Our maintenance crews carry tools and spares to lines on platforms and behind pipework, where no cart or hoist can go.
We want powered legs, a lower-body exoskeleton suit that takes this load off the wearer, to be built by our own automation team.

1. Volume: 20 suits a year in one size, for wearers about 1.60 m tall, with shoe size 39 and a waist of 850 to 1,050 mm.
2. It is worn at the torso and the feet only. It follows the wearer's steps without hand controls.
3. It carries 30 kg behind the back and passes that weight to the ground while walking. Our load carriers hook to an M8 lifting eye, or bolt on with two M8 screws 50 mm apart.
4. The suit weighs no more than 15 kg with its battery.
5. It passes a gap 650 mm wide with the legs straight ahead.
6. The wearer can step over pipes 200 mm high. With the foot in the air, the knee bends through 90 degrees in half a second.
7. It runs for two hours at a mean draw of 100 W, at 48 V. Our charging bench gives 54.6 V and 2 A through a 5.5 x 2.1 mm plug.
8. A stop control lies within reach of the hand. After a stop or a loss of power no leg may lock, and a loaded wearer must not drop suddenly.
9. It works in dusty halls with wet floors. Moving joints must not trap fingers.
10. One fitter can exchange a failed joint drive as a complete unit, with hand tools.
11. Cost aim: 25,000 euros a suit in parts and labour.
12. We are a machine shop with two fitters. No tool made for a single part may cost more than 1,000 euros.

---

## What 30 kg asks of a bent leg

The links can't lie along the wearer's legs, since nothing is strapped there. They stand outside and stay bent further than her own legs. Two 380 mm links put the hip axis at 784 mm in walking, and at 140 + 2 × 380 × cos 5° = 897 mm with the knee at its 10° limit.

The worst steady case in level walking is one leg. The ankle then stands under the common centre of mass, which I estimate at 99 mm behind the hip. The knee lies 243 mm ahead of that line.

- Knee: 30 kg and 13.6 kg of suit, 43.6 × 9.81 × 0.243 = 104 N m. A 1.2 g step makes it 125 N m.
- Hip: 42.5 × 9.81 × 0.099 = 41 N m.

## Which joints get motors, and how thick they may be

With the tubes 218 mm from mid-body, the 650 mm gap leaves 325 − 218 = 107 mm outside them. The drive's output face lies 12 mm inside the tubes' plane, so there are 119 mm for drive and cover.

| Choice | Option | Result |
|---|---|---|
| Driven joints | knees only | 41 N m at the hip falls on the wearer's torso |
| | hips, knees, ankles | two more drives of about 1.2 kg, on a suit short of mass |
| | **hips and knees** | the wearer balances at free ankles |
| Reducer | three-stage planetary, in line | about 160 mm with its motor; 119 available |
| | **strain wave, motor on the same axis** | 86 mm from output face to knee cover |
| Knee ratio | 100:1 | 0.79 × 100 × 0.75 = 59 N m rated, under a stride's estimated 69 |
| | 160:1 | 210°/s; 90° in 0.5 s leaves 0.07 s for each ramp |
| | **120:1** | 167 N m and 280°/s; 0.18 s for each ramp |
| After a stop | holding brakes | a locked leg throws the wearer |
| | **no brakes, damped knee bending** | she can still step |

## Two drives from one pattern

| | Hip | Knee |
|---|---|---|
| Needed on one leg | 41 N m | 104 N m; 125 at 1.2 g |
| Motor, rated and peak | 0.66 and 1.26 N m | 0.79 and 1.86 N m |
| Output, about × 120 × 0.75 | 59 and 113 N m | 71 and 167 N m |
| Reducer's repeated peak | 113 N m, size 20 | 167 N m, light size 25 |
| Speed | 325°/s | 280°/s |

A size 20 reducer at the knee would be over its 113 N m in a 1.2 g step. Hip and knee still share the crossed-roller bearing (50 × 66 × 8), its retainer and clamp disc, the motor housing and the encoder board. That saves set-ups: 80 retainers a year of one kind, for example, instead of 40 each of two.

One encoder reads the rotor. A second reads the output through a 4 mm rod in the hollow rotor shaft, so the joint angle is known at switch-on. Hardened pins stop the hip at −30° and 124° and the knee at 6° and 124°, just outside the working ranges.

## From the pelvis to the floor

A 12 mm pelvic plate carries the load eye, with a further M8 thread 25 mm ahead of it and another 25 mm behind. Each leg hangs from this plate on a 25 mm stem that turns 20° each way. The hip's peak torque alone bends the stem with 113,000 / 1,534 mm³ = 74 MPa. Below it a 12 mm pin lets the leg roll 16° each way.

The leg tubes are 25 × 2.5 mm in 7075. On one leg the thigh tube takes about 88 N m where it leaves the knee-end socket: 88,000 / 906 mm³ = 97 MPa, against a yield of 503. A 20 × 1.5 tube would see 234 MPa, too much for a load that returns at every step. A fall on damped knees sets the wall: at its 265 N m a 25 × 1.5 tube would see 265,000 / 614 = 432 MPa, a margin of only 1.16. The tubes are bonded into their sockets, with two spring pins an end. The pins lie along the knee axis, so their holes are on the neutral line of this bending.

In each foot a six-axis force sensor is the only link between shoe plate and ground plate. With the foot raised, the motors drive the push that it reads toward zero, which replaces hand controls. The shoe clears the sole shell by 4 mm so that no force goes round the sensor. The stack lifts the shoe 3 + 4 + 30 + 6 = 43 mm off the floor.

## Covers without moulds

There are 22 different nylon pieces: 21 covers and guards, and the stop button's holder. Moulds at perhaps 5,000 euros each would add 22 × 5,000 / 20 = 5,500 euros to each suit of the first year, and break the tool limit. They are sintered instead.

| Pieces | Material | Process | What it asks of the shape |
|---|---|---|---|
| Drive housings, hubs, shields, rotor shafts | 7075-T6 | turned; most then drilled and milled | round seats, holes along the axis |
| Link ends, yokes, arms, foot uprights | 7075-T6 | milled from block or plate | rounded inner corners |
| Pelvic and hip plates | 7075-T6 | laser-cut, seats milled | flat |
| Ground plates | 7075-T6 | milled | two ribs, 3 × 18 mm |
| Leg tubes | 7075-T6 | sawn, cross-drilled | one length for thigh and shank |
| Back tray, top, floor | 5052-H32, 1.2 mm | laser-cut, folded | open folds |
| Shoulder hooks; hip wings | 7075-T6, 5 mm; 6061-T6, 4 mm | laser-cut, rolled | single curvature |
| Roll pins | 42CrMo4 | turned | round |
| Ankle shafts; encoder rods | 303 | turned; sawn from bar, one end turned to 3.96 mm | round |
| Leg covers, guards | PA12 | sintered, painted | 1.5 mm walls, split to go round the links |
| Back cover | ABS, 1.5 mm | vacuum-formed | drafted dish on a cheap male tool |
| Inserts; harness; pads | acrylic; webbing; foam | laser-cut | flat blanks |

Bought: motors, reducers, bearings, force sensors, shoes, buckles, battery and switches.

## Power, looms and the stop

The 48 V, 5 Ah pack and the main board sit in the back tray. One two-axis servo board in each thigh shell, between the motors it drives, keeps the motor leads short. Looms enter the thigh shell at the top, leave it at the lower back and loop behind the knee. Ties at the drives and grommets keep a pull off the plugs.

The latching stop button sits on the right hip. One contact drops the motor supply, the other the gate drivers' 12 V, with no processor in either path. The hips then swing free and the knees straighten freely. A bending knee is damped by its own motor through resistors. The hips need dampers too, still letting her step, or 41 N m pulls her back at once. They must be weaker than the knees', as a size 20 reducer bears only 191 N m for a moment.

## Building and exchanging

1. Build the back unit and screw it to the pelvic plate.
2. Bond the tubes, then fit the servo boards and the cover rings at the hip.
3. Build each drive on the bench. Three M3 screws hold its motor on while it is out of the leg.
4. Join hips, thighs, shanks and feet, lay the looms, fill each motor's lead notch with neutral-cure silicone, and close the other covers.
5. Hang each leg by its stem, fit the harness, zero the encoders and test the stop.

To exchange a drive, a fitter opens the covers (at the knee the rubber strip bonded across both halves must be peeled off first), cuts the leads' ties and unplugs them, parts the leg at the hub's six M5 screws, cuts the silicone out of the lead notch so that the motor's lead can stand up in it, and takes out six M4 at the housing.

## Check against the brief

| Need | Verdict |
|---|---|
| 20 a year, one size | no injection moulds needed; fit and waist range to be tested on wearers |
| Torso and feet only, no hand controls | met in layout: straps at torso and shoes only, none on the padded bar in front of each shin; following to be tested |
| 30 kg while walking | missed sideways: on one leg the wearer takes an estimated 88 N m, for which roll springs have to be worked out; knees to be tested: 104 N m is under the knee's peak but over its 71 rated, and a stride is estimated at 69 rms |
| M8 eye, two M8 at 50 mm | met: an M8 eye rated for 140 kg, and outer threads 179 − 129 = 50 mm apart |
| 15 kg | missed: 5.1 + 2 × 6.1 = 17.3 kg, estimated; the roll springs and the parts that carry them add more. Does the buyer accept that? |
| 650 mm gap | met: 2 × (218 + 74) = 584 mm over the knees |
| 200 mm pipe | to be tested: hip at 72° and knee at 121° lift a level sole 277 mm under the body, but the trailing foot must rise further back |
| 90° in 0.5 s | speed allows it; to be tested |
| Two hours at 100 W | to be tested: 48 × 5 / 100 = 2.4 h with a new pack, where 4.2 Ah cells would give 2.0 h, without reserve; the pack is bought for 45 A, as the four motors draw up to 39 |
| Charging | met: 5.5 x 2.1 socket, and 13 cells in series take 13 × 4.2 = 54.6 V; 2 A is 0.4 of the pack's 5 Ah an hour |
| Stop, no locking, no sudden drop | missed at the hips, where the strength of the dampers has to be worked out; no brake to lock; sinking at the knees, estimated at 33°/s on two legs and 60 on one, to be tested once their flexspline joints can't slip; the stop button is within reach, 784 + 160 = 944 mm up, with her elbow at about 0.63 × 1,600 + 43 = 1,051 mm |
| Dust, wet floors | gears sealed; each motor's lead notch, which would be open under its cover, is filled with silicone; to be tested |
| Fingers | missed at hip fork and ankle, which shut tight at the ends of their roll and need rubber boots: a shape that follows the joints has to be worked out, then tested; the knee's notch is floored 2.5 mm deep at every angle |
| Drive exchange | to be tested: hand tools do, but the knee's rubber strip must be bonded on again, and the new motor's lead notch sealed once it is in the link |
| 25,000 euros | not costed; served by four drives instead of six, shared drive pieces and sintered covers |
| Tools under 1,000 euros | not costed; needs a male tool for the back cover, forms for the pads, and drilling jigs |

Weak spots, with what must change:

- Hip roll has no drive. On one leg the payload alone leaves 30 × 9.81 × 0.193 = 57 N m sideways for the wearer, and an estimated 88 with the suit. Hip and ankle roll need springs that pass this to the ground plate, with thicker thigh ends (their 31 × 8 mm necks would see 88,000 / 331 = 266 MPa at every step), wider bases on the foot uprights and a test of the tubes' pin holes. The springs' size and mass have to be worked out.
- Stairs with the full 30 kg ask 132 N m of a knee or more. The servo boards therefore give each knee motor up to 23.5 A, which makes its reducer's 167 N m. She gives whatever stairs ask beyond that; the torque on stairs has to be worked out.
- The damped knees slow a fall but hold nothing. From full speed the damping puts an estimated 265 N m on a knee, under its reducer's momentary limit of 304. The thigh tube then sees at most 265,000 / 906 = 293 MPa, under its yield; but the flexspline's nine M5 screws, on a 27 mm circle, would slip: at a friction of 0.15 each needs 265,000 / (9 × 13.5 × 0.15) = 14,540 N of clamp, and a 12.9 screw gives about 12,000. That joint needs a friction shim or pins, which the model lacks; the knee's other screwed joints are still to be worked out, then tested at that torque.
- The pelvic plate is estimated at 228 MPa at the hip's peak torque, above what 7075 bears for long, so such peaks must stay rare. The servo boards cap hip torque in walking at 70 N m: 228 × 70 / 113 = 141 MPa. The roll springs' 88 N m comes on top, so the plate must be thicker too; by how much has to be worked out with them.

The model that follows also lacks the hip dampers, the roll springs with the stronger parts round them, and the rubber boots. Next:

1. Work out those three, against falls, breakage and trapped fingers.
2. Then work out the knee's screwed joints and the torque on stairs.
3. Cost a suit's parts and labour, and each tool. Release waits for these sums, all these changes, their tests and the buyer's answer.

design.py (build123d, millimetres) builds the pieces and their assembly, and ends with product, the parts list, where each made piece names the folder of its shop programs. Its other words: bodies: what moves as one, the first standing still; joins: how the copies of a body hold; joints: a tree, each at 0 in the pose drawn; flexible: thin and springy; stops: copies that meet at the end of a range; couples: gears, screws, belts and cables; cables: drawn only; order: each copy with the way it comes from, and how far; show: about six seconds of the product at work; yearly: how many are made in a year; spec: the ratings, loads, sizes and flows of such a product; drives: what moves each axis; tools: tool points with their payload; balances: it walks, flies, swims or balances. Part 1 of 4:

FILE: design.py
"""Powered legs, worn at the torso and the feet: driven hips and knees, free hip yaw, hip roll and ankles.

Leg pieces are drawn as for the left leg: x backward, y up the link, z outward from the plane of the tubes.
The drive's pieces have z along their axis, from the output face. Torso pieces have z up from the hip axes.
"""
import math
from collections import defaultdict
from functools import cache

from build123d import *


# ---- Skeleton
HIP_X = 218  # middle of the body to the plane of the tubes
LINK = 380  # hip to knee, and knee to ankle
ANKLE_HEIGHT = 140
ROLL_BACK, ROLL_UP, ROLL_IN = 74, 46, 25  # crossing of the hip's yaw and roll axes, from the pitch axis
TILT_DOWN = 52  # ankle's roll axis under its pitch axis
YAW_RANGE, ROLL_RANGE, ANKLE_RANGE, TILT_RANGE = 20, 16, 50, 20  # each way
HIP_RANGE, KNEE_RANGE = (-25, 121), (10, 121)
LEFT, RIGHT = 1, -1
YAW, ROLL, HIP = {LEFT: -3, RIGHT: 10}, {LEFT: 5, RIGHT: 1}, {LEFT: 43, RIGHT: 9}
LEFT_KNEE = 58

# ---- Hip drive, and what the knee drive shares with it
DRIVE_Z = -12  # output face, from the plane of the tubes
RATIO = 120
HIP_RATING = {"rated": 59, "peak": 113, "speed": 325}  # 0.66 N m rated, 1.26 N m at the bridge's 18.5 A, and 6,500 rpm, through the reducer at 75%
PILOT_D, HUB_D, ROD_D = 16, 55, 4
RING_BORE, RING_SPLIT, RING_D, RING_Z = 50, 57, 66, (4, 12)  # crossed-roller ring RA5008
RING_SHOULDER_D, RING_RELIEF = 53.5, 0.5  # both seats end this much short of the ring's face, so that the screws always clamp the ring
HUB_BOSS_D = 34.5
HUB_HEEL_D, HOUSING_HEEL_D = 37, 85  # narrow lands beyond the screws, on which the clamp disc and the retainer rock
CLAMP_T, CLAMP_BOLTS = 3, (44, 6, 15)  # circle, count and first angle
SEAL_D, RETAINER_Z = 63, 0.5
FRONT_D, FRONT_Z, RETAINER_BOLTS, STOP_PCD, STOP_D = 88, 14, (74, 7, 180), 77, 6
HIP_STOPS, KNEE_STOPS = (113, -99), (113, -63)  # the pins stop the hip at -30 and 124, the knee at 6 and 124
LINK_PCD, FLANGE_PCD = 40, 82
FLEX_BOLTS, SPLINE_BOLTS = (24, 8), (62, 16)  # circle and count, as on a CSG-20-2A set
FLEX_Z, FLEX_BOSS_D, SPLINE_D, SPLINE_Z, WAVE_Z = (14, 17), 32, 70, (35, 42.5), (29, 41.5)  # strain-wave set, size 20
FLANGE_D, FLANGE_Z, SPIGOT_D = 90, (43, 50, 53), 75
CENTRING, STUB_PLAY = 0.02, 0.01  # clearances of the two spigots and the stub, gauged to H6/g5: they centre the wave generator to about 0.02
WAIST_Z, STEP_D, BARREL_Z, BARREL_D = 26.5, 68, 32.5, 74
SHIELD_Z, FRONT_BEARING_Z, REAR_BEARING_Z, PRELOAD_GAP = (46, 48), WAVE_Z[1], 63, 0.5
FRONT_BEARING, BEARING_W, ABUTMENT_D, SHIELD_BOSS_D, SHIELD_BOSS_Z = (12, 21), 5, 14.5, 27, 49  # the 6801 is the fixed bearing: it takes the reducer's thrust, 200 N at most, both ways
WAVE_NOSE, SNAP_GROOVE, SNAP_RING = 1.5, (21.7, 1.1), (18.2, 1)  # snap ring SB 21: its groove's diameter and width, its bore and thickness
STATOR_D, STATOR_Z, ROTOR_BORE, ROTOR_Z = 68, (51, 63), 30, (50.5, 62.5)
CAN_D, CAN_END, WINDING_ROOM = 73, 69.5, (36, 66, 67)  # inner and outer diameter, and floor
LEAD_D, ENCODER_LEAD_D, LEAD_Z, LEAD_ANGLE = 5, 3, 66.5, 30
NOTCH_W, NOTCH_R, NOTCH_FLOOR = 7, (29, 42), 63.5  # open to the can's end: the lead stands up in it while the can goes through its link, then silicone fills it
SHAFT_Z, SHAFT_BORE, STUB_D, ROTOR_COLLAR_D = (26, 71.5), 4.5, 10, 33
ROTOR_HOLES, ROTOR_HOLE_D = (21, 6, 30), 6  # they lighten the rotor's hub
KEY_W, KEY_Z, KEY_X = 3, (31, 39), 3.2  # DIN 6885 A 3 x 3 x 8, and the floor of its keyway
CIRCLIP_GROOVE = (9.6, 1.1)  # DIN 471, 10
POLE_RING_D, POLE_RING_T = 24, 1.5  # wide, so that its sensor lies outside the field of the output magnet
OUTPUT_MAGNET, ANKLE_MAGNET = (4, 1.5), (6, 2.5)  # diameter and thickness; both are magnetised across their diameter
ENCODER_D, ENCODER_PITCH, ENCODER_GAP, ENCODER_PLUG_R = 50, 30, 4, 17
ANCHOR_R, ANCHOR_H, ANCHOR_FOOT, ANCHOR_SCREW, TIE_W = 42.5, 5, 1.5, 8.5, 3.6  # where the leads are tied to the link
BOARD_T = 1.6
HIP_CLOCK = -144  # the drive's angle on the hip plate
HIP_LEAD_ANGLE, KNEE_LEAD_ANGLE = HIP_CLOCK + 150, -30

# ---- Knee drive: a light size-25 set and a longer motor, between the same output bearing and motor housing
KNEE_RATING = {"rated": 71, "peak": 167, "speed": 280}  # 0.79 N m, 1.86 N m at its bridge's 23.5 A, and 5,600 rpm; with 30 kg a knee takes 104 N m on one leg, 69 rms in a stride and 125 at 1.2 g
KNEE_LIFT, KNEE_STACK = 5.5, 2  # by which its motor housing stands further out, and its motor is longer
KNEE_FLEX_BOLTS, KNEE_SPLINE_BOLTS = (27, 9, 20), (75, 12, 15)  # the boss is drilled to order; the spline is as on a CSF-25-2A set
KNEE_FLEX_Z, KNEE_FLEX_BOSS_D, KNEE_WAVE_D = (15.5, 18.5), 40, 61.3
KNEE_SPLINE_D, KNEE_TEETH_D, KNEE_SPLINE_Z = 85, (63.5, 68), (39, 44, 49)  # its face, the back of its flange, the end of its toothed ring
KNEE_WAIST_D, KNEE_FLANGE_D, KNEE_FLANGE_Z, SPLINE_LIP, SPOT_FACE_D, KNEE_THREAD = 70, 82, 32.5, 2, 10, 8.5
KNEE_WEB_Z, KNEE_ROOM_D, KNEE_SHIELD_FLOOR = (49.5, 51.5), (68.5, 65), SHIELD_BOSS_Z + KNEE_LIFT - KNEE_STACK  # the shield's web, and its rooms for the spline and the winding

# ---- Links
TUBE_D, TUBE_WALL, TUBE_SEAT_D = 25, 2.5, 25.05
SOCKET_W, SOCKET_Y, SOCKET_Z = 31, (47, 57, 97), (-16, 16)  # along the link: top, floor, mouth
CROSS_Y, CROSS_D, TUBE_HOLE_D = (73, 88), 5, 5.2
WEB_Y, CORE_D, SOCKET_R = 66, 20, 12
EYE_Z, EYE_END, LID_T = DRIVE_Z - 8, 64, 2  # inner face and length of the plate on a drive's hub
PLATE_R, PLATE_Z = 48, (DRIVE_Z + FLANGE_Z[2], DRIVE_Z + FLANGE_Z[2] + 6)
KNEE_PLATE_Z = tuple(z + KNEE_LIFT for z in PLATE_Z)
LINK_NECK_W, LINK_NECK_Y, LINK_NECK_Z = 35, 26, KNEE_PLATE_Z[0] + 11  # the knee link's ring is thicker from its two lowest screws on
WEB_FACE_Y, WEB_CORNER_R, WEB_ROOT_R = 48.5, 5, 3
LID_SCREWS = [(x, y) for x in (-19, 19) for y in (-11, 11)]
TIE_Y, SHANK_CABLE = (-178, -258), (14.5, -5.5)  # the cable's x and z

# ---- Hip yoke and ankle
PIN_D, BUSH_D, BUSH_L, LUG_W, CHEEK_X = 12, 14, 12, 30, (16.1, 25.1)
ARM_H, ARM_FOOT, ARM_SCREW, ARM_DOWEL, ARM_TAIL = 24, 42, 7, 16, 17
YOKE_W, YOKE_R, YOKE_TOP, STEM_D, STEM_PLAY, STEM_ROOT_R = 26, 12, 23, 25, 0.05, 3
STEM_BUSH_D, STEM_BUSH_L, STEM_FLANGE_D, STEM_FLANGE = 28, 11.5, 35, 1.5
YAW_STOP_R, DOWEL_D, YAW_PCD, YAW_SPIGOT, YAW_FLANGE, YAW_BODY_D, YAW_HEIGHT = 20.5, 5, 42, 32, (50, 5), 33, 56
YAW_SCREWS = (60, 120, 225, 315)  # the rear pair lies away from the plate's edges, where the hip's torque passes
CARRIER_R, CARRIER_Z, ANKLE_CAP_D, ANKLE_STOP_R, CAP_PCD, CAP_T = 31, (22, 30, 50), 44, 25, 35.5, 5
ANKLE_BEARING_Z, ANKLE_SEAT_D, BOSS_W, CARRIER_WEB_Y = (24, 42), 28, 34, 50
SHAFT_THREAD, MAGNET_SEAT = (6, 16), (6.1, 1.5)  # diameter and depth
BLOCK_W, BLOCK_BELOW, RIB_Z = 24, 11, CARRIER_Z[0] - 0.5
BLOCK_POCKET, BLOCK_POCKET_Z = [(10, -39, 6), (10, -13, 6)], 7
HIP_COVER_SCREWS, HIP_COVER_FEET = [(42, 48), (72, 26)], [(83, 66), (-17, -38), (-25, 34)]
HIP_CABLE_NOTCH = [(57, 6, 9), (72, -7, 9)]

# ---- Covers
WALL = 1.5
INNER_Z, OUTER_Z, INSERT_T, INSERT_BEVEL, PANEL_H = -27, 69, 1.5, 3, 2
HIP_DRUM_R, HIP_TAIL, HIP_COVER_Z = 57, [(1, -1.5, 54.5), (86, 55, 26)], 26
HIP_INSERT = [(4, 2, 27), (62, 40, 7)]
CAP_R, CAP_Z, NECK_W, NECK_END = 57, (EYE_Z - LID_T, 24), 40, 100
CAP_SCREWS = [(side * x, y) for x, y in ((48, -18), (26, 44)) for side in (-1, 1)]
CAP_JOINT_Y, CAP_JOINT_Z = 51, (0, 14)  # the two screws across the top of the cap
THIGH_ROWS = [  # y, front, back, inner side, outer side
    (-126, -23, 50, -22, 22), (-134, -27, 58, -25, 27), (-162, -30, 60, -25, 42), (-284, -42, 60, -25, 42), (-328, -46, 36, -25, 42)]
THIGH_FACET, THIGH_PANEL_Z = 14, -29
THIGH_OUTER_PANEL = [(-9, -170, 6), (-22, -312, 6), (24, -312, 8), (44, -278, 10), (44, -170, 6)]
SADDLE_Y, SADDLE_T, SADDLE_R, SADDLE_FRONT, FRONT_SCREW_Z = (-192, -271), 8, 17, -20, -8
THIGH_POSTS = [(-24.5, -166), (54.5, -168), (54.5, -276)]
THIGH_GROMMET, LEAD_GROMMET, CABLES_IN_X = (16, 20, 24), (4, 11, 14), 33  # bore, hole and flange
GROMMET_SLEEVE = (6, 5)  # diameter and length; a tie squeezes it on the lead
GROMMET_SQUEEZE = 0.1  # by which its rubber neck is larger than its hole
SINK_Z, SINK_SCREW_X = (32, 34), -14
SERVO_SIZE, SERVO_AT, SERVO_GAP = (54, 136), (21, -226), 3
SERVO_HOLES = [(x, y) for x in (-22.5, 22.5) for y in (-63.5, 0, 63.5)]
SERVO_EAR = (9, 40)  # how far it stands out at the back, and half its length
SERVO_TAB = (23, 28)  # the same in front, between the saddles, where the knee's damper sits
SERVO_PLUGS = {"power": (12, 0), "bus": (32, 13), "motor": (19, 40), "encoder": (8, 63.5)}  # the last three at both ends
BRIDGE_AT = (0, 40)
GAP_PAD_T = SERVO_GAP + 0.5  # as bought; the servo board's screws squeeze it
GUARD_R, GUARD_Z, NOSE, NOSE_R = 54, 74, 146, 19
BAR_END, BAR_BACK, BUMPER_Z, BUMPER_W, BUMPER_T = -108, -122, (-96, 38), 9, 3
GUARD_INSERT = [(0, 0, 36), (-122, 0, 5)]
GUARD_PANEL = [(0, 0, 43), (-92, 0, 13)]
RECESS, RECESS_DEPTH = (46, 94, -19, 19), 3  # along the guard's top face, and across it
GUARD_SCREWS = [(56, -13), (68, 6), (84, 8)]
GUARD_LUGS, LUG_INSET, LUG_Z = [(104, 1), (104, -1), (32, -1)], 6.5, (INNER_Z + 3, 20)  # screws across the seam: along the top or the bottom wall
NOSE_PEG = ((-NOSE - 10, 0, 0), 5, 6)  # place, diameter and length of the peg that locates the seam at the nose
GUARD_SEATS = [(SOCKET_W / 2, -58, -12), (SOCKET_W / 2, -90, -12), (LINK_NECK_W / 2, -59, 52)]  # screws into both flanks of the knee link
SEAT_W, SEAT_THREAD = 10, 6.5
SKIRT_R, SKIRT_Z, CHIN_X = GUARD_R - WALL - 1, (EYE_Z - WALL, SOCKET_Z[1] + 3), -32  # the skirt floors the guard's notch 2.5 deep
ANKLE_OUTLINE, ANKLE_COVER_Z, ANKLE_TAIL_Z = [(0, 0, 50), (92, 16, 27)], 30, 10
ANKLE_INSERT = [(4, 0, 26), (66, 11, 7)]
ANKLE_NECK, ANKLE_NECK_Z = [(0, 0, 31), (36, 44, 12), (30, 90, 12), (-17, 90, 12), (-23, 50, 10)], (-25, 35)
ANKLE_BLEND_R, ANKLE_COLLAR, ANKLE_COLLAR_H = 10, [(0, 0, 17.5), (22, -3, 10)], 4
ANKLE_CABLE_HOLE = (62, -2)
ANKLE_SCREW_Y, ANKLE_POSTS = (36, 51), [(31, 62), (30, 86)]

# ---- Foot
SOLE_T, GROUND_T, SENSOR_H, SHOE_PLATE_T = 3, 4, 30, 6
GROUND_Y = SOLE_T + GROUND_T - ANKLE_HEIGHT
SHOE_Y = GROUND_Y + SENSOR_H + SHOE_PLATE_T
SHOE_CLEAR = 4  # over the sole shell; under 750 N the heel sinks 1.7 and the shell rises 1
FRAME_OUTLINE, FRAME_W = [(-165, GROUND_Y + 20, 20), (52, GROUND_Y + 16, 16), (22, -55.5, 16), (-26, -55.5, 16)], 46
FRAME_WINDOW = [(-114, -112, 3), (31, -109, 6), (18, -84, 6), (-24, -84, 6)]
UPRIGHT_T, FORK_T, FORK_Y, UPRIGHT_SCREWS = 8, 18, -73, (-128, -70, -10, 48)
FRAME_SCREWS = [(-152, 12), (44, 15.5)]
SHOE_Z, SENSOR_X, SENSOR_D, SENSOR_PCD = -71, -50, 70, 50  # sensor
HEEL_HOLE = (84, GROUND_Y + 18, SHOE_Z + 12)  # for the sensor's lead
TOE_LIP = (-152, 4)  # where it ends, and its height over the deck
SOLE_PLAN = [(-190, -24, 5), (-190, -100, 5), (-150, -120, 20), (20, -120, 100), (84, -104, 25), (84, -24, 12)]  # x, z, radius
SOLE_SCREWS = [(-165, -42), (-140, -108), (60, -98), (68, -38)]
GROUND_RIBS = [[(-168, -90), (-85, -110, 60), (-15, -110, 60), (72, -84)], [(-170, -31), (74, -31)]]  # heel to toe, on both sides of the sensor
GROUND_RIB_W, GROUND_RIB_H, RIB_ROOT_R = 3, 18, 1
GROUND_WINDOWS = [[(-158, -88, 6), (-90, -104, 10), (-90, -36, 10), (-158, -36, 6)], [(-10, -104, 10), (58, -83, 6), (58, -36, 6), (-10, -36, 10)]]
GROUND_SLOTS_X, GROUND_SLOTS_Z = [(-144, -82), (-74, -28), (-20, 34)], [(-23, -8), (7, 15)]  # on both sides of the upright
CLEAT_SCREWS = [(-128, 0), (-100, -18), (-100, 18), (46, 0)]
SHOE_PLATE_HOLE_D, SHOE_PLATE_SLOT = 34, [(0, -112, 8), (0, -94, 10)]  # over the sensor, and under the cleat
SHOE_ROWS = [  # x, half width, height
    (-184, 13, 24), (-175, 25, 35), (-152, 36, 43), (-120, 41, 49), (-90, 42, 57), (-55, 39, 69), (-20, 35, 78), (15, 33, 72), (48, 31, 72), (68, 23, 72), (76, 10, 66)]
STRAP_X, STRAP_W = (-118, -84, -48), 22

# ---- Back frame
PELVIS_T = 12
PELVIS_Z = ROLL_UP + YOKE_TOP + STEM_FLANGE
DECK_Z = PELVIS_Z + PELVIS_T
PIVOT_X = HIP_X - ROLL_IN
SEAT = (172, 112, 62)  # corner of the wings' outer face and of the pelvic plate's inner edge, 14 behind the face of the foam
PELVIS_PLAN = [SEAT, (SEAT[0], 40, 30), (177, 14, 5), (190, 14, 7), (190, 47, 4), (220, 47, 25), (220, 110, 30), (152, 162, 40), (128, 196, 6)]
PELVIS_WINDOW = ((8, 109), (121, 189))
EYE_THREAD, LOAD_Y = 8, (129, 154, 179)  # the load hangs on an eye in the middle thread, or a pack frame bolts to the outer two
TRAY_X, TRAY_Y, TRAY_TOP, TRAY_T, BRIM = 125, (112, 250), 535, 1.2, 20
FLOOR_Z, LID_LIP, RIVET_Y = 187, 16, (130, 174)
BAR_SIZE, BAR_Y, BAR_SIDE, BAR_FOOT = (12, 80, 16), 156, (-33, -11, 11, 33), (-22, 22)
BATTERY_SIZE, BATTERY_SCREW_X, BATTERY_STRAP_W, BATTERY_WAIST = (165, 48, 78), 98, 30, 46
MAIN_SIZE, MAIN_Z, MAIN_GAP, FUSE_AT = (130, 90), 335, 8, (-34.6, -13)
MAIN_HOLES = [(x, y) for x in (-60, 0, 60) for y in (-40, 40)]
MAIN_PLUGS = {"battery": (-50, -20), "left power": (22, -30), "right power": (42, -30), "resistor": (55, -8),
              "left bus": (-44, 36), "right bus": (44, 36), "stop": (20, 36), "thermistor": (-20, 36), "power": (-43, 3), "cut-out": (55, 20)}
LOOM_HOLE, GLAND_D = (70, 222), 20
STOP_GLAND_AT, STOP_GLAND_D, POWER_BUTTON_AT, CHARGE_AT = (215, 222), 12, (180, 255), (180, 222)
RESISTOR_AT, RESISTOR_SIZE = (204, 205), (30, 36, 60)
RESISTOR_SCREWS, RESISTOR_LEAD_Z = [(y, z) for y in (-10, 10) for z in (-24, 24)], RESISTOR_AT[1] + 10
COVER_RIM_Y, COVER_T, COVER_HOLE_D = 226, 1.5, 5
COVER_DEPTH = TRAY_Y[1] + TRAY_T - COVER_RIM_Y
COVER_OUTLINE = [(164, 156, 34), (226, 212, 28), (190, 268, 60), (190, 440, 120), (206, 528, 39), (160, 568, 39)]
COVER_SCREWS = [(x * 136, z) for x in (1, -1) for z in (240, 490)]

# ---- Harness
WEBBING_W, WEBBING_T = 38, 1.5
HOOK_W, HOOK_T, HOOK_LEAN, HOOK_AT, PAD_T = 40, 5, 13.5, (110, 530), 10
SHOULDER_PAD_W = 56
HOOK_PATH = [(112, -90), (112, 90, 60), (-10, 90, 60), (-62, 28, 70), (-89, -98)]  # y, and height in the hook's plane
HOOK_SLOTS = [((0.12, 6), (0.38, 10)), ((0.73, 11), (0.85, 12))]  # share of the way down the chest, and radius: wider as the moment falls
HOOK_ROOT_SCREWS, DOUBLER_T, DOUBLER_H, DOUBLER_PITCH = (-70, -15), 3, (72, 58), 21  # its height on the front wall and on the side wall
WING_Z, WING_H, WING_T, WING_SCREWS, HIP_PAD_H = 128, 56, 4, (64, 102), 86
CHANNEL_SIZE, CHANNEL_T = (220, 16, 54), 1.5
WING_PATH = [(55, SEAT[1]), SEAT, (SEAT[0], -20)]
BELT_Y, BELT_SCREWS = -131.5, (-10, 38)
BELT_SLOPE, BELT_TAIL, WASHER_T = 30, 95, 1.2
BUCKLE_SIZE, BUCKLE_BAR, BUCKLE_SPAN = (56, 48, 10), 4, 48
LOCK_LIP, LOCK_SPAN, LOCK_T, LOCK_STRAP_L = (13, 16), 12, 8, 84  # from a ladder lock's bar to its lip, and to the bar that it hangs by
KEEPER_L, KEEPER_AT = 8, 28
FRONT_PAD_Z, FRONT_PAD_T, FRONT_PAD_OUTLINE = 112, 4, [(30, 22, 34), (-30, 22, 34), (-16, -20, 38), (16, -20, 38)]
WAIST_BUCKLE_X, LOW_BUCKLE_Z, STITCHED = 98, 16, 32
TAIL_FOLD, TAIL_R, TAIL_SKEW, TAIL_L, LOW_TAIL_L = 22, 6, 8, 160, 66
STOP_BUTTON_AT, HOLDER_D, HOLDER_FOOT, STOP_LEAD_Z = (-189, 14, 160), 30, 4.5, 113  # on the right hip, under the hand
BACK_PAD_SIZE, BACK_PAD_Z = (180, 250), 305

IN, OUT, UP, DOWN, FORE, AFT = (0, 0, -1), (0, 0, 1), (0, 1, 0), (0, -1, 0), (-1, 0, 0), (1, 0, 0)
FROM_TOP, FROM_BASE = (Align.CENTER, Align.CENTER, Align.MAX), (Align.CENTER, Align.CENTER, Align.MIN)
CLINCH = {3: (4.2, 6.3, 1.5), 4: (5.4, 7.9, 2), 5: (6.4, 8.7, 2)}  # self-clinching nuts: shank, body and height
DOWEL_SEAT = {4: 3.98, 5: 4.98, 6: 5.98}  # press-fit reamers for m6 dowels
PITCH = {2.5: 0.45, 3: 0.5, 4: 0.7, 5: 0.8, 6: 1, 8: 1.25}
CLEAR = {2.5: 2.9, 3: 3.4, 4: 4.5, 5: 5.5, 6: 6.6}


def sin(a):
    return math.sin(math.radians(a))


def cos(a):
    return math.cos(math.radians(a))


def drop(side):
    """From the floor up to the ankle's roll axis, and from the hip's roll axis down to the tubes' plane, less the leg's own length."""
    return ANKLE_HEIGHT - TILT_DOWN + ROLL_IN * sin(ROLL[side]) + (ROLL_UP + TILT_DOWN) * cos(ROLL[side])


def knee_on_floor(side, hip):
    return hip + math.degrees(math.acos((HIP_Z + ROLL_UP - drop(side)) / cos(ROLL[side]) / LINK - cos(hip)))


HIP_Z = drop(LEFT) + LINK * (cos(HIP[LEFT]) + cos(LEFT_KNEE - HIP[LEFT])) * cos(ROLL[LEFT]) - ROLL_UP
KNEE = {LEFT: LEFT_KNEE, RIGHT: knee_on_floor(RIGHT, HIP[RIGHT])}
GUARD_SLOPE = math.degrees(math.asin((GUARD_R - NOSE_R) / NOSE))
GUARD_TOP = Plane((0, 0, 0), x_dir=(-sin(GUARD_SLOPE), cos(GUARD_SLOPE), 0), z_dir=(cos(GUARD_SLOPE), sin(GUARD_SLOPE), 0))  # x out of the top face, y outward
GUARD_POSTS = [(at.X, side * at.Y) for s, side in GUARD_LUGS for at in [GUARD_TOP.from_local_coords((GUARD_R - LUG_INSET, 0, -s))]]
BRACKET_T, BRACKET_TOP = 3, GUARD_R - RECESS_DEPTH - WALL
BRACKET_PATH = [(0, KNEE_PLATE_Z[1] + BRACKET_T), (BRACKET_TOP, KNEE_PLATE_Z[1] + BRACKET_T, 2 * BRACKET_T), (BRACKET_TOP, -20)]
BRACKET_PLAN = [(2, -4), (2, -50, 6), (34, 2 - RECESS[1]), (60, 2 - RECESS[1]), (60, -2 - RECESS[0]), (32, -2 - RECESS[0], 6), (43, -18, 20), (43, -4, 3)]
BRACKET_ANGLES, NECK_ANGLES, PLAIN_ANGLES = (120, 180), (240, 300), (0, 60)  # the knee drive's six screws
YOKE_ROOF = (ARM_H / 2 + YOKE_W / 2 * sin(ROLL_RANGE)) / cos(ROLL_RANGE)
STEM_TOP = YOKE_TOP + 2 * STEM_FLANGE + YAW_HEIGHT + 0.1


# ======== Sketch and feature helpers

def ring(pcd, count, start=0, z=0):
    return [(pcd / 2 * cos(start + k * 360 / count), pcd / 2 * sin(start + k * 360 / count), z) for k in range(count)]


def level(spots, z):
    return [(x, y, z) for x, y, *_ in spots]


def hull(circles, grow=0):
    """The face wrapped round circles (x, y, r), which are listed anticlockwise."""
    circles = [(Vector(x, y), r + grow) for x, y, r in circles]
    normals = []
    for (a, ra), (b, rb) in zip(circles, circles[1:] + circles[:1]):
        normals.append(math.degrees(math.atan2((b - a).Y, (b - a).X) - math.acos((ra - rb) / (b - a).length)))
    on = lambda k, a: circles[k % len(circles)][0] + Vector(cos(a), sin(a)) * circles[k % len(circles)][1]
    edges = []
    for k, after in enumerate(normals):
        before = normals[k - 1]
        edges += [Edge.make_three_point_arc(on(k, before), on(k, before + (after - before) % 360 / 2), on(k, after)), Edge.make_line(on(k, after), on(k + 1, after))]
    return Face(Wire(edges))


def legs_of(path, shift=0, closed=False):
    """Lines (start, end) and arcs (start, middle, end) through corners (x, y, radius), shifted to the left of the way."""
    points, out = [Vector(p[0], p[1]) for p in path], []
    ways = [(b - a).normalized() for a, b in zip(points, points[1:] + points[:1])]
    left = lambda w: Vector(-w.Y, w.X)
    for k, point in enumerate(points):
        if not closed and k in (0, len(points) - 1):
            out.append((point + left(ways[0] if k == 0 else ways[k - 1]) * shift,))
            continue
        a, b, radius = ways[k - 1], ways[k], path[k][2] if len(path[k]) > 2 else 0
        turn = math.atan2(a.cross(b).Z, a.dot(b))
        outward, radius = (left(a) + left(b)).normalized(), math.copysign(radius, turn)
        centre = point + outward * (radius / math.cos(turn / 2))
        if radius and (radius - shift) * radius > 1e-9:
            out.append(tuple(centre - n * (radius - shift) for n in (left(a), outward, left(b))))
        else:
            out.append((point + outward * (shift / math.cos(turn / 2)),))
    legs = []
    for k, leg in enumerate(out):
        legs += [leg] * (len(leg) == 3)
        if (closed or k < len(out) - 1) and (out[(k + 1) % len(out)][0] - leg[-1]).length > 1e-6:
            legs.append((leg[-1], out[(k + 1) % len(out)][0]))
    return legs


def edges_of(legs):
    return [Edge.make_line(*leg) if len(leg) == 2 else Edge.make_three_point_arc(*leg) for leg in legs]


def outline(path, inset=0):
    """The face inside corners (x, y, radius), which are listed anticlockwise."""
    return Face(Wire(edges_of(legs_of(path, inset, True))))


def both_sides(half):
    return half + [(-x, *rest) for x, *rest in reversed(half)]


def slab(face, z0, z1, mode=Mode.ADD, plane=Plane.XY):
    extrude(plane.offset(z0) * face, z1 - z0, dir=plane.z_dir, mode=mode)


def block(x, y, z, mode=Mode.ADD):
    with Locations((min(x), min(y), min(z))):
        Box(abs(x[1] - x[0]), abs(y[1] - y[0]), abs(z[1] - z[0]), align=Align.MIN, mode=mode)


def band(path, layer, z):
    """A strip that follows a path, between two distances to the left of it."""
    a, b = (legs_of(path, shift) for shift in layer)
    slab(Face(Wire([*edges_of(a), Edge.make_line(a[-1][-1], b[-1][-1]), *edges_of(b), Edge.make_line(b[0][0], a[0][0])])), *z)


def turned(steps, mode=Mode.ADD):
    """Revolves a half section given by corners (diameter, z), with a chamfer as a third number."""
    points, corners = [Vector(s[0] / 2, s[1]) for s in steps], []
    for k, (point, step) in enumerate(zip(points, steps)):
        near = (points[k - 1], points[(k + 1) % len(points)])
        corners += [point + (p - point).normalized() * step[2] for p in near] if len(step) > 2 else [point]
    revolve(Plane.XZ * Face(Wire.make_polygon(corners)), Axis.Z, mode=mode)


def collar(bore, d, z0, z1, edge=0):
    more = (edge,) if edge else ()
    turned([(bore, z0, *(more if bore else ())), (d, z0, *more), (d, z1, *more), (bore, z1, *(more if bore else ()))])


def facing(spots, way):
    return Locations(*[Plane(spot, z_dir=-Vector(way)) for spot in spots])


def pegs(spots, way, d, length, mode=Mode.ADD):
    with facing(spots, way):
        Cylinder(d / 2, length, align=FROM_TOP, mode=mode)


def drilled(spots, way, d, depth, lead_in=0):
    pegs(spots, way, d, depth, Mode.SUBTRACT)
    if lead_in:
        with facing(spots, way):
            Cone(d / 2, d / 2 + lead_in, lead_in, align=FROM_TOP, mode=Mode.SUBTRACT)


def tapped(spots, way, d, depth):
    """Blind threads, with the tapping drill's hole two pitches deeper."""
    drilled(spots, way, d, depth)
    drilled(spots, way, d - PITCH[d], depth + 2 * PITCH[d])


def sunk(spots, way, d, depth):
    """Clearance holes for countersunk screws, ISO 10642."""
    drilled(spots, way, CLEAR[d], depth, (2.24 * d - CLEAR[d]) / 2)


def arc_slot(centre, radius, middle, swing, width):
    """The slot in which a pin stops at swing degrees to each side of the middle."""
    on = lambda r, a: Vector(centre[0] + r * cos(a), centre[1] + r * sin(a))
    legs = [[on(radius + side * width / 2, middle + k * swing) for k in (-1, 0, 1)] for side in (1, -1)]
    for k, a in ((-1, middle - swing), (1, middle + swing)):
        legs.append([on(radius + width / 2, a), on(radius, a) + Vector(-sin(a), cos(a)) * (k * width / 2), on(radius - width / 2, a)])
    return Face(Wire(edges_of(legs)))


def rim(part, z):
    return part.edges().filter_by(lambda e: abs(e.bounding_box().min.Z - z) < 1e-3 and abs(e.bounding_box().max.Z - z) < 1e-3)


def mirrored(part, plane=Plane.YZ):
    with BuildPart() as other:
        add(part)
        mirror(about=plane, mode=Mode.REPLACE)
    return other.part


# ======== Drive

def make_output_hub(flex_z=FLEX_Z, bolts=FLEX_BOLTS):
    with BuildPart() as hub:
        seat = RING_Z[1] - RING_RELIEF
        turned([(ROD_D, -2), (PILOT_D - 0.02, -2, 0.5), (PILOT_D - 0.02, 0), (HUB_D, 0, 0.5), (HUB_D, RING_Z[0] - 0.5), (RING_SHOULDER_D, RING_Z[0] - 0.5),
                (RING_SHOULDER_D, RING_Z[0]), (RING_BORE, RING_Z[0]), (RING_BORE, seat, 0.5), (HUB_HEEL_D, seat), (HUB_HEEL_D, RING_Z[1]), (HUB_BOSS_D, RING_Z[1]),
                (HUB_BOSS_D, flex_z[0], 0.3), (PILOT_D - 0.02, flex_z[0]), (PILOT_D - 0.02, flex_z[1] - 0.5, 0.5), (ROD_D, flex_z[1] - 0.5, 0.3)])
        drilled(ring(LINK_PCD, 6, 30), OUT, 5, RING_Z[1])
        drilled(ring(*bolts), OUT, 5, flex_z[0])
        drilled(ring(*CLAMP_BOLTS), OUT, 3, seat)
        drilled([(LINK_PCD / 2, 0, 0)], OUT, DOWEL_SEAT[4], RING_Z[1], 0.3)
    return hub.part


def make_knee_output_hub():
    return make_output_hub(KNEE_FLEX_Z, KNEE_FLEX_BOLTS)


def make_clamp_disc():
    with BuildPart() as disc:
        collar(HUB_BOSS_D + 0.4, RING_SHOULDER_D, RING_Z[1], RING_Z[1] + CLAMP_T)
        sunk(ring(*CLAMP_BOLTS, RING_Z[1] + CLAMP_T), IN, 3, CLAMP_T)
    return disc.part


def stop_spots(z, angles=None):
    """The seats for the stop pins: two of them, or all six, which serve both hips and both knees."""
    return [ring(STOP_PCD, 1, a, z)[0] for a in angles or [side * a for a in sorted({*HIP_STOPS, *KNEE_STOPS}) for side in (LEFT, RIGHT)]]


def make_bearing_retainer():
    with BuildPart() as retainer:
        turned([(SEAL_D, RETAINER_Z, 0.3), (FRONT_D, RETAINER_Z, 0.5), (FRONT_D, RING_Z[0]), (SEAL_D, RING_Z[0])])
        sunk(ring(*RETAINER_BOLTS, RETAINER_Z), OUT, 3, RING_Z[0])
        drilled(stop_spots(RETAINER_Z), OUT, STOP_D, RING_Z[0])
    return retainer.part


def housing_body(rear):
    """The seat of the crossed-roller ring with its holes, and the rest of the half section behind it."""
    seat = RING_Z[0] + RING_RELIEF
    turned([(RING_D - 5, RING_Z[1]), (RING_D, RING_Z[1]), (RING_D, seat, 0.5), (HOUSING_HEEL_D, seat), (HOUSING_HEEL_D, RING_Z[0]), (FRONT_D, RING_Z[0]), (FRONT_D, FRONT_Z), *rear])
    drilled(ring(*RETAINER_BOLTS, RING_Z[0]), OUT, 3, FRONT_Z - RING_Z[0])
    drilled(stop_spots(seat), OUT, STOP_D, FRONT_Z - seat, 0.3)  # the pins are bonded, so as not to strain the bearing's seat


def make_gear_housing():
    with BuildPart() as housing:
        housing_body([(RING_D, FRONT_Z), (RING_D, WAIST_Z), (STEP_D, WAIST_Z), (STEP_D, BARREL_Z), (BARREL_D, BARREL_Z), (BARREL_D, FLANGE_Z[0]),
                      (FLANGE_D, FLANGE_Z[0]), (FLANGE_D, FLANGE_Z[1], 0.5), (SPIGOT_D, FLANGE_Z[1], 0.3), (SPIGOT_D, SHIELD_Z[0]), (72.4, SHIELD_Z[0]),
                      (72.4, SHIELD_Z[0] - 0.8), (SPLINE_D, SHIELD_Z[0] - 0.8), (SPLINE_D, SPLINE_Z[0]), (HUB_D + 1, SPLINE_Z[0]), (HUB_D + 1, WAIST_Z), (RING_D - 5, WAIST_Z)])
        tapped(ring(*SPLINE_BOLTS, z=SPLINE_Z[0]), IN, 3, 6)
        drilled(ring(FLANGE_PCD, 6, z=FLANGE_Z[1]), IN, 4, FLANGE_Z[1] - FLANGE_Z[0])
        drilled(ring(FLANGE_PCD, 6, LEAD_ANGLE, FLANGE_Z[1]), IN, 3, FLANGE_Z[1] - FLANGE_Z[0])  # the motor takes three of them, whichever way its lead points
    return housing.part


def make_knee_gear_housing():
    with BuildPart() as housing:
        face = KNEE_SPLINE_Z[0]
        housing_body([(KNEE_WAIST_D, FRONT_Z), (KNEE_WAIST_D, KNEE_FLANGE_Z), (KNEE_FLANGE_D, KNEE_FLANGE_Z), (KNEE_FLANGE_D, face - SPLINE_LIP), (FLANGE_D, face - SPLINE_LIP),
                      (FLANGE_D, face + SPLINE_LIP, 0.5), (KNEE_SPLINE_D, face + SPLINE_LIP, 0.3), (KNEE_SPLINE_D, face), (RING_D, face, 0.3), (RING_D, KNEE_FLEX_Z[0]), (RING_D - 5, KNEE_FLEX_Z[0])])
        drilled(ring(*KNEE_SPLINE_BOLTS, face), IN, 4, face - KNEE_FLANGE_Z)
    return housing.part


def fixed_seat(lift=0):
    """Half section of the boss that holds the 6801's outer ring between a snap ring and a lip, from its mouth round to its outside."""
    (groove_d, groove_w), seat, floor = SNAP_GROOVE, FRONT_BEARING[1], FRONT_BEARING_Z + lift
    flank = floor + BEARING_W + SNAP_RING[1]
    return [(seat, SHIELD_BOSS_Z + lift, 0.3), (seat, flank), (groove_d, flank), (groove_d, flank - groove_w), (seat, flank - groove_w),
            (seat, floor), (seat - 3, floor), (seat - 3, floor - 1), (SHIELD_BOSS_D, floor - 1)]


def make_bearing_shield():
    with BuildPart() as shield:
        turned([*fixed_seat(), (SHIELD_BOSS_D, SHIELD_Z[0]), (SPIGOT_D - CENTRING, SHIELD_Z[0], 0.3), (SPIGOT_D - CENTRING, SHIELD_Z[1]), (SHIELD_BOSS_D, SHIELD_Z[1]), (SHIELD_BOSS_D, SHIELD_BOSS_Z)])
    return shield.part


def make_knee_bearing_shield():
    """Centred on the circular spline, which it clamps to the gear housing with flange sealant on both faces; it carries the motor."""
    with BuildPart() as shield:
        back, top, (under, over), floor = KNEE_SPLINE_Z[1], FLANGE_Z[1] + KNEE_LIFT, KNEE_WEB_Z, KNEE_SHIELD_FLOOR
        turned([*fixed_seat(KNEE_LIFT - KNEE_STACK), (SHIELD_BOSS_D, under), (KNEE_ROOM_D[0], under), (KNEE_ROOM_D[0], back), (KNEE_SPLINE_D, back), (KNEE_SPLINE_D, back - SPLINE_LIP, 0.3),
                (FLANGE_D, back - SPLINE_LIP, 0.5), (FLANGE_D, top, 0.5), (SPIGOT_D, top, 0.3), (SPIGOT_D, floor), (KNEE_ROOM_D[1], floor), (KNEE_ROOM_D[1], over), (SHIELD_BOSS_D, over), (SHIELD_BOSS_D, floor)])
        drilled(ring(*KNEE_SPLINE_BOLTS, top), IN, SPOT_FACE_D, top - floor)
        sunk(ring(*KNEE_SPLINE_BOLTS, floor), IN, 4, floor - back)
        tapped(ring(FLANGE_PCD, 6, z=top), IN, 4, KNEE_THREAD)
        tapped(ring(FLANGE_PCD, 6, LEAD_ANGLE, top), IN, 3, KNEE_THREAD)
    return shield.part


def lead_notch():
    return hull([(r * cos(LEAD_ANGLE), r * sin(LEAD_ANGLE), NOTCH_W / 2) for r in NOTCH_R])


def closing_spots(lead):
    """The screws that hold the motor on the gear housing, also while the drive is out of its link."""
    return ring(FLANGE_PCD, 3, lead + 60, FLANGE_Z[2])


def make_motor_housing():
    with BuildPart() as can:
        turned([(STATOR_D, SHIELD_Z[1], 0.5), (SPIGOT_D - CENTRING, SHIELD_Z[1], 0.3), (SPIGOT_D - CENTRING, FLANGE_Z[1]), (FLANGE_D, FLANGE_Z[1]), (FLANGE_D, FLANGE_Z[2]),
                (CAN_D - 0.04, FLANGE_Z[2]), (CAN_D - 0.04, CAN_END, 0.5), (16, CAN_END), (16, REAR_BEARING_Z + 5 + PRELOAD_GAP), (19, REAR_BEARING_Z + 5 + PRELOAD_GAP),
                (19, REAR_BEARING_Z, 0.3), (STATOR_D, STATOR_Z[1])])  # seat for a 6800 and its wave washer
        inner, outer, floor = WINDING_ROOM
        turned([(inner, STATOR_Z[1]), (outer, STATOR_Z[1]), (outer, floor), (inner, floor)], Mode.SUBTRACT)
        drilled(ring(FLANGE_PCD, 6, z=FLANGE_Z[2]), IN, CLEAR[4], FLANGE_Z[2] - FLANGE_Z[1])
        drilled(ring(ENCODER_PITCH, 2, LEAD_ANGLE + 90, CAN_END), IN, 2.5, CAN_END - STATOR_Z[1])
        sunk(closing_spots(LEAD_ANGLE), IN, 3, FLANGE_Z[2] - FLANGE_Z[1])
        slab(lead_notch(), NOTCH_FLOOR, CAN_END, Mode.SUBTRACT)
    return can.part


def key_outline():
    return hull([(0, z, KEY_W / 2) for z in (KEY_Z[0] + KEY_W / 2, KEY_Z[1] - KEY_W / 2)])


def make_rotor_shaft(longer=0):
    with BuildPart() as shaft:
        stub, (groove_d, groove_w), flank, journal = STUB_D - STUB_PLAY, CIRCLIP_GROOVE, WAVE_Z[0] - 1, FRONT_BEARING[0]
        front, rear, end = FRONT_BEARING_Z + BEARING_W, REAR_BEARING_Z + longer, SHAFT_Z[1] + longer
        short = FRONT_BEARING_Z + 0.2  # the journal ends inside the bearing, so that the wave generator bears on the inner ring
        turned([(SHAFT_BORE, SHAFT_Z[0]), (stub, SHAFT_Z[0], 0.5), (stub, flank), (groove_d, flank), (groove_d, flank + groove_w), (stub, flank + groove_w),
                (stub, short), (journal, short, 0.3), (journal, front), (ABUTMENT_D, front), (ABUTMENT_D, ROTOR_Z[0] - 1), (ROTOR_COLLAR_D, ROTOR_Z[0] - 1),
                (ROTOR_COLLAR_D, ROTOR_Z[0]), (ROTOR_BORE - 0.05, ROTOR_Z[0]), (ROTOR_BORE - 0.05, rear - 1, 0.5), (12.5, rear - 1), (12.5, rear), (10, rear),
                (10, end - POLE_RING_T, 0.3), (7.95, end - POLE_RING_T), (7.95, end, 0.3), (SHAFT_BORE, end)])
        slab(key_outline(), KEY_X, STUB_D / 2, Mode.SUBTRACT, Plane.YZ)
        drilled(ring(*ROTOR_HOLES, rear - 1), IN, ROTOR_HOLE_D, rear - ROTOR_Z[0])
    return shaft.part


def make_knee_rotor_shaft():
    return make_rotor_shaft(KNEE_STACK)


def make_encoder_rod(flex_z=FLEX_Z, longer=0):
    """Carries the output's angle through the hollow rotor shaft to the encoder board; the long narrow gap round it holds the grease back."""
    with BuildPart() as rod:
        end = SHAFT_Z[1] + longer - 2
        turned([(0, 0), (ROD_D - 0.04, 0, 0.3), (ROD_D - 0.04, flex_z[1] - 0.5), (ROD_D, flex_z[1]), (ROD_D, end), (0, end)])
    return rod.part


def make_knee_encoder_rod():
    return make_encoder_rod(KNEE_FLEX_Z, KNEE_LIFT)


def make_encoder_board():
    with BuildPart() as board:
        Cylinder(ENCODER_D / 2, BOARD_T, align=FROM_BASE)
        drilled(ring(ENCODER_PITCH, 2, 90), OUT, 2.7, BOARD_T)
    return board.part


def make_flexspline():
    with BuildPart() as cup:
        turned([(PILOT_D, FLEX_Z[0]), (FLEX_BOSS_D, FLEX_Z[0]), (FLEX_BOSS_D, FLEX_Z[1] - 0.6), (51.6, FLEX_Z[1] - 0.6), (51.6, SPLINE_Z[0]), (52.4, SPLINE_Z[0]), (52.4, SPLINE_Z[1] - 0.5),
                (50.4, SPLINE_Z[1] - 0.5), (50.4, FLEX_Z[1]), (PILOT_D, FLEX_Z[1])])
        drilled(ring(*FLEX_BOLTS, z=FLEX_Z[0]), OUT, CLEAR[5], FLEX_Z[1] - FLEX_Z[0])
    return cup.part


def make_circular_spline():
    with BuildPart() as spline:
        collar(52.5, SPLINE_D - 0.02, *SPLINE_Z, 0.3)
        drilled(ring(*SPLINE_BOLTS, z=SPLINE_Z[0]), OUT, 3.5, SPLINE_Z[1] - SPLINE_Z[0])
    return spline.part


def make_knee_flexspline():
    with BuildPart() as cup:
        (face, floor), bore, end = KNEE_FLEX_Z, KNEE_WAVE_D + 0.1, KNEE_SPLINE_Z[2] - 0.5
        turned([(PILOT_D, face), (KNEE_FLEX_BOSS_D, face), (KNEE_FLEX_BOSS_D, floor - 0.6), (bore + 1, floor - 0.6), (bore + 1, KNEE_SPLINE_Z[0]), (bore + 2, KNEE_SPLINE_Z[0]), (bore + 2, end),
                (bore, end), (bore, floor), (PILOT_D, floor)])
        drilled(ring(*KNEE_FLEX_BOLTS, face), OUT, CLEAR[5], floor - face)
    return cup.part


def make_knee_circular_spline():
    with BuildPart() as spline:
        face, back, end = KNEE_SPLINE_Z
        collar(KNEE_TEETH_D[0], KNEE_SPLINE_D - 0.02, face, back, 0.3)
        collar(*KNEE_TEETH_D, face, end)
        drilled(ring(*KNEE_SPLINE_BOLTS, face), OUT, CLEAR[4], back - face)
    return spline.part


def wave_generator(outside):
    """Its plug is turned to order: hollow round the shield's boss, with a nose that bears on the 6801's inner ring."""
    with BuildPart() as wave:
        turned([(ABUTMENT_D, WAVE_Z[1] - WAVE_NOSE), (ABUTMENT_D, WAVE_Z[1]), (STUB_D, WAVE_Z[1]), (STUB_D, WAVE_Z[0]), *outside, (outside[-1][0], WAVE_Z[1] - WAVE_NOSE)])
        block((0, KEY_X + KEY_W + 0.2), (-KEY_W / 2, KEY_W / 2), WAVE_Z, Mode.SUBTRACT)
    return wave.part


def make_wave_generator():
    return wave_generator([(21, WAVE_Z[0]), (21, 36), (38, 36), (38, SPLINE_Z[0]), (50.3, SPLINE_Z[0], 0.5), (50.3, WAVE_Z[1], 0.5), (30, WAVE_Z[1])])


def make_knee_wave_generator():
    front, back = (z - KNEE_LIFT + KNEE_STACK for z in (KNEE_SPLINE_Z[0] + 0.5, KNEE_SPLINE_Z[2] - 0.5))
    return wave_generator([(17, WAVE_Z[0]), (17, 37.5), (44, 37.5), (44, front), (KNEE_WAVE_D, front, 0.5), (KNEE_WAVE_D, back, 0.5), (44, back)])


def make_stator(longer=0):
    with BuildPart() as stator:
        front, back = STATOR_Z[0], STATOR_Z[1] + longer
        turned([(42, front), (44, front), (44, front - 2.4, 1), (64, front - 2.4, 1), (64, front), (STATOR_D - 0.05, front),
                (STATOR_D - 0.05, back), (64, back), (64, back + 3.3, 1), (44, back + 3.3, 1), (44, back), (42, back)])
    return stator.part


def make_ring(bore, d, z0, z1, edge=0):
    """Bought rings: bearing races, rotors, seals, magnets, spacers and washers."""
    with BuildPart() as piece:
        collar(bore, d, z0, z1, edge)
    return piece.part


# ======== Links

def socket(way):
    """The seat of a 25 mm tube, with two spring pins across it; way is 1 if the tube points up."""
    drilled([(0, way * SOCKET_Y[2], 0)], (0, -way, 0), TUBE_SEAT_D, SOCKET_Y[2] - SOCKET_Y[1], 0.5)
    drilled([(0, way * SOCKET_Y[2], 0)], (0, -way, 0), CORE_D, SOCKET_Y[2] - CARRIER_R)
    drilled([(0, way * y, SOCKET_Z[0]) for y in CROSS_Y], OUT, CROSS_D, SOCKET_Z[1] - SOCKET_Z[0], 0.3)


def socket_outline(y0, y1, width=SOCKET_W):
    return outline([(-width / 2, y0, 3), (width / 2, y0, 3), (width / 2, y1, 3), (-width / 2, y1, 3)])


def socket_body(root, shoulder, mouth):
    """A socket that is square up to its shoulder, and rounded about the tube from there on."""
    slab(outline(both_sides([(SOCKET_W / 2, z, SOCKET_R) for z in SOCKET_Z])), *sorted((-shoulder, -mouth)), plane=PLAN)
    block((-SOCKET_W / 2, SOCKET_W / 2), (root, shoulder), SOCKET_Z)
    slab(socket_outline(*sorted((root, mouth))), *SOCKET_Z, Mode.INTERSECT)


def eye_outline(radius, end, blend, width=SOCKET_W):
    """A disc with an arm blended into it."""
    with BuildSketch() as eye:
        Circle(radius)
        add(socket_outline(min(end, 0), max(end, 0), width))
        fillet(eye.vertices().filter_by(lambda v: abs(math.hypot(v.X, v.Y) - radius) < 1e-3 and abs(abs(v.X) - width / 2) < 1e-3), blend)
    return eye.face()


def make_thigh_end():
    with BuildPart() as end:
        socket_body(-SOCKET_Y[0], -WEB_Y, -SOCKET_Y[2])
        slab(eye_outline(HUB_D / 2, -EYE_END, 9), EYE_Z, DRIVE_Z)
        socket(-1)
        thick = DRIVE_Z - EYE_Z
        drilled([(0, 0, DRIVE_Z)], IN, PILOT_D, thick, 0.5)
        drilled([(0, -LINK_PCD / 2, DRIVE_Z)], IN, 4, thick, 0.3)
        sunk(ring(LINK_PCD, 6, z=EYE_Z), OUT, 5, thick)
        drilled(level(LID_SCREWS, EYE_Z), OUT, 3, thick)
    return end.part


def make_leg_tube():
    with BuildPart() as tube:
        collar(TUBE_D - 2 * TUBE_WALL, TUBE_D, SOCKET_Y[1], LINK - SOCKET_Y[1])
        drilled([(0, -TUBE_D / 2, z) for y in CROSS_Y for z in (y, LINK - y)], UP, TUBE_HOLE_D, TUBE_D)
    return tube.part

def anchor_spot(lead, z):
    """The screw of the anchor to which a drive's leads are tied."""
    return Vector(ANCHOR_R, ANCHOR_SCREW, z).rotate(Axis.Z, lead)


def make_knee_link():
    with BuildPart() as link:
        under, top = KNEE_PLATE_Z
        block((-PLATE_R, PLATE_R), (-SOCKET_Y[2], -LINK_NECK_Y), (under, LINK_NECK_Z))
        slab(outline(both_sides([(SOCKET_W / 2, -WEB_Y - WEB_CORNER_R, WEB_CORNER_R), (SOCKET_W / 2, -WEB_FACE_Y, WEB_CORNER_R)])), SOCKET_Z[0], under)
        fillet(rim(link.part, under).filter_by(lambda e: e.length < SOCKET_W), WEB_ROOT_R)
        plan = eye_outline(PLATE_R, -WEB_Y, 9, LINK_NECK_W)
        slab(plan, SOCKET_Z[0], LINK_NECK_Z, Mode.INTERSECT)
        slab(plan, under, top)
        slab(socket_outline(-SOCKET_Y[2], -SOCKET_Y[1]), *SOCKET_Z)
        socket(-1)
        drilled([(0, 0, under)], OUT, CAN_D, LINK_NECK_Z - under, 0.5)
        drilled(ring(FLANGE_PCD, 6, z=under), OUT, CLEAR[4], LINK_NECK_Z - under)
        drilled(both_sides([anchor_spot(KNEE_LEAD_ANGLE, under)]), OUT, 3, top - under)
        for a in (-1, 1):
            tapped([(a * x, y, z) for x, y, z in GUARD_SEATS], (-a, 0, 0), 3, SEAT_THREAD)
    return link.part


def make_saddle():
    """Holds the servo board's plate and the thigh shell on the tube."""
    with BuildPart() as saddle:
        slab(outline([(SADDLE_FRONT, -SADDLE_R, 3), (SADDLE_R, -SADDLE_R, 10), (SADDLE_R, SADDLE_R, 10), (-8, SADDLE_R, 6), (-8, SINK_Z[0], 1), (SADDLE_FRONT, SINK_Z[0], 1)]), -SADDLE_T / 2, SADDLE_T / 2)
        drilled([(0, 0, SADDLE_T / 2)], IN, TUBE_D + 0.1, SADDLE_T, 0.5)
        drilled([(SADDLE_FRONT, FRONT_SCREW_Z, 0)], AFT, 3, 13)
        tapped([(SINK_SCREW_X, SINK_Z[0], 0)], DOWN, 4, 8)
    return saddle.part


def servo_spots():
    return [(SERVO_AT[0] + x, SERVO_AT[1] + y) for x, y in SERVO_HOLES]


def make_heat_spreader():
    with BuildPart() as plate:
        top, bottom, back = SERVO_AT[1] + SERVO_SIZE[1] / 2, SERVO_AT[1] - SERVO_SIZE[1] / 2, SERVO_AT[0] + SERVO_SIZE[0] / 2
        slab(outline([(SADDLE_FRONT, bottom, 4), (back, bottom, 4), (back, top, 4), (SADDLE_FRONT + 10, top, 4), (SADDLE_FRONT, top - 22, 10)]), -1, 1)
        drilled([(SINK_SCREW_X, y, -1) for y in SADDLE_Y], OUT, CLEAR[4], 2)
        drilled(level(servo_spots(), -1), OUT, CLINCH[3][0], 2)
    return plate.part


def board_plan(size, ear=None, tab=None):
    x, y = size[0] / 2, size[1] / 2
    bulge = [(x, -sum(ear)), (x + ear[0], -ear[1]), (x + ear[0], ear[1]), (x, sum(ear))] if ear else []
    front = [(-x, tab[1]), (-x - tab[0], tab[1]), (-x - tab[0], -tab[1]), (-x, -tab[1])] if tab else []
    return [(*corner, 2) for corner in ((x, -y), *bulge, (x, y), (-x, y), *front, (-x, -y))]


def make_board(plan, holes, peg_holes, peg_d):
    with BuildPart() as board:
        slab(outline(plan), 0, BOARD_T)
        drilled(level(holes, 0), OUT, 3.2, BOARD_T)
        drilled(level(peg_holes, 0), OUT, peg_d, BOARD_T)
    return board.part


def make_servo_board():
    x, y = SERVO_PLUGS["motor"]
    return make_board(board_plan(SERVO_SIZE, SERVO_EAR, SERVO_TAB), SERVO_HOLES, [(x + 2.3, end * (y + peg)) for end in (-1, 1) for peg in (-8, 8)], 3)  # pegs of the Mega-Fit sockets


def make_main_board():
    return make_board(board_plan(MAIN_SIZE), MAIN_HOLES, [FUSE_AT], 2.4)  # peg of the fuse holder


# ======== Hip

def arm_spots(x, z):
    return [(ROLL_BACK + a * x, ROLL_UP, z) for a in (-1, 1)]


def bush_seat(y):
    for a in (-1, 1):
        drilled([(a * LUG_W / 2, y, 0)], (-a, 0, 0), BUSH_D, LUG_W, 0.3)


def make_hip_plate():
    """Lies either way up, for the left hip or the right."""
    with BuildPart() as plate:
        thick = PLATE_Z[1] - PLATE_Z[0]
        slab(hull([(0, 0, PLATE_R), (90, 41, 7), (91, 56, 7), (83, 66, 6)]), 0, thick)
        drilled([(0, 0, thick)], IN, CAN_D, thick, 0.5)
        drilled(ring(FLANGE_PCD, 6, HIP_CLOCK), OUT, CLEAR[4], thick)
        drilled(arm_spots(ARM_SCREW, 0), OUT, CLEAR[6], thick)
        drilled(arm_spots(ARM_DOWEL, thick), IN, DOWEL_D, thick, 0.3)
        drilled(level(HIP_COVER_SCREWS, 0), OUT, CLEAR[3], thick)
        drilled([anchor_spot(HIP_LEAD_ANGLE, 0)], OUT, 3, thick)
        slab(hull(HIP_CABLE_NOTCH), 0, thick, Mode.SUBTRACT)
    return plate.part


def make_hip_arm():
    """From the hip plate in to the roll pin; y is outward from the pin."""
    with BuildPart() as arm:
        foot = PLATE_Z[0] + ROLL_IN
        slab(outline(both_sides([(LUG_W / 2, -ARM_TAIL, 3), (LUG_W / 2, foot - 10, 6), (ARM_FOOT / 2, foot - 10), (ARM_FOOT / 2, foot)])), -ARM_H / 2, ARM_H / 2)
        slab(outline(both_sides([(9, 16, 6), (9, foot - 22, 6)])), -ARM_H / 2, ARM_H / 2, Mode.SUBTRACT)
        bush_seat(0)
        tapped([(a * ARM_SCREW, foot, 0) for a in (-1, 1)], DOWN, 6, 12)
        drilled([(a * ARM_DOWEL, foot, 0) for a in (-1, 1)], DOWN, DOWEL_SEAT[DOWEL_D], 7.5, 0.3)
    return arm.part


def make_hip_yoke():
    """z is up the yaw axis, x along the roll pin. The arm meets the fork's roof at each end of the roll."""
    with BuildPart() as yoke:
        stem = STEM_D - STEM_PLAY
        with BuildSketch(Plane.XZ) as section:
            add(outline([(0, YOKE_ROOF), (CHEEK_X[0], YOKE_ROOF), (CHEEK_X[0], YOKE_TOP), (stem / 2, YOKE_TOP, STEM_ROOT_R), (stem / 2, STEM_TOP), (0, STEM_TOP)]))
            chamfer(section.vertices().group_by(Axis.Y)[-1].sort_by(Axis.X)[-1], 0.5)
        revolve(axis=Axis.Z)
        block((-CHEEK_X[1], CHEEK_X[1]), (-YOKE_W / 2, YOKE_W / 2), (0, STEM_TOP), Mode.INTERSECT)
        slab(outline(both_sides([(YOKE_W / 2, -YOKE_W / 2, YOKE_R), (YOKE_W / 2, YOKE_TOP)])), -CHEEK_X[1], CHEEK_X[1], plane=Plane.YZ)
        block((-CHEEK_X[0], CHEEK_X[0]), (-YOKE_W, YOKE_W), (-YOKE_W, YOKE_ROOF), Mode.SUBTRACT)
        tapped([(0, 0, STEM_TOP)], IN, 6, 17)
        drilled([(CHEEK_X[1], 0, 0)], FORE, PIN_D, 2 * CHEEK_X[1], 0.5)
        drilled([(-YAW_STOP_R, 0, YOKE_TOP)], IN, DOWEL_D, 7.5, 0.3)
    return yoke.part


def yaw_flange_spots():
    return [ring(YAW_PCD, 1, a, PELVIS_T)[0] for a in YAW_SCREWS]
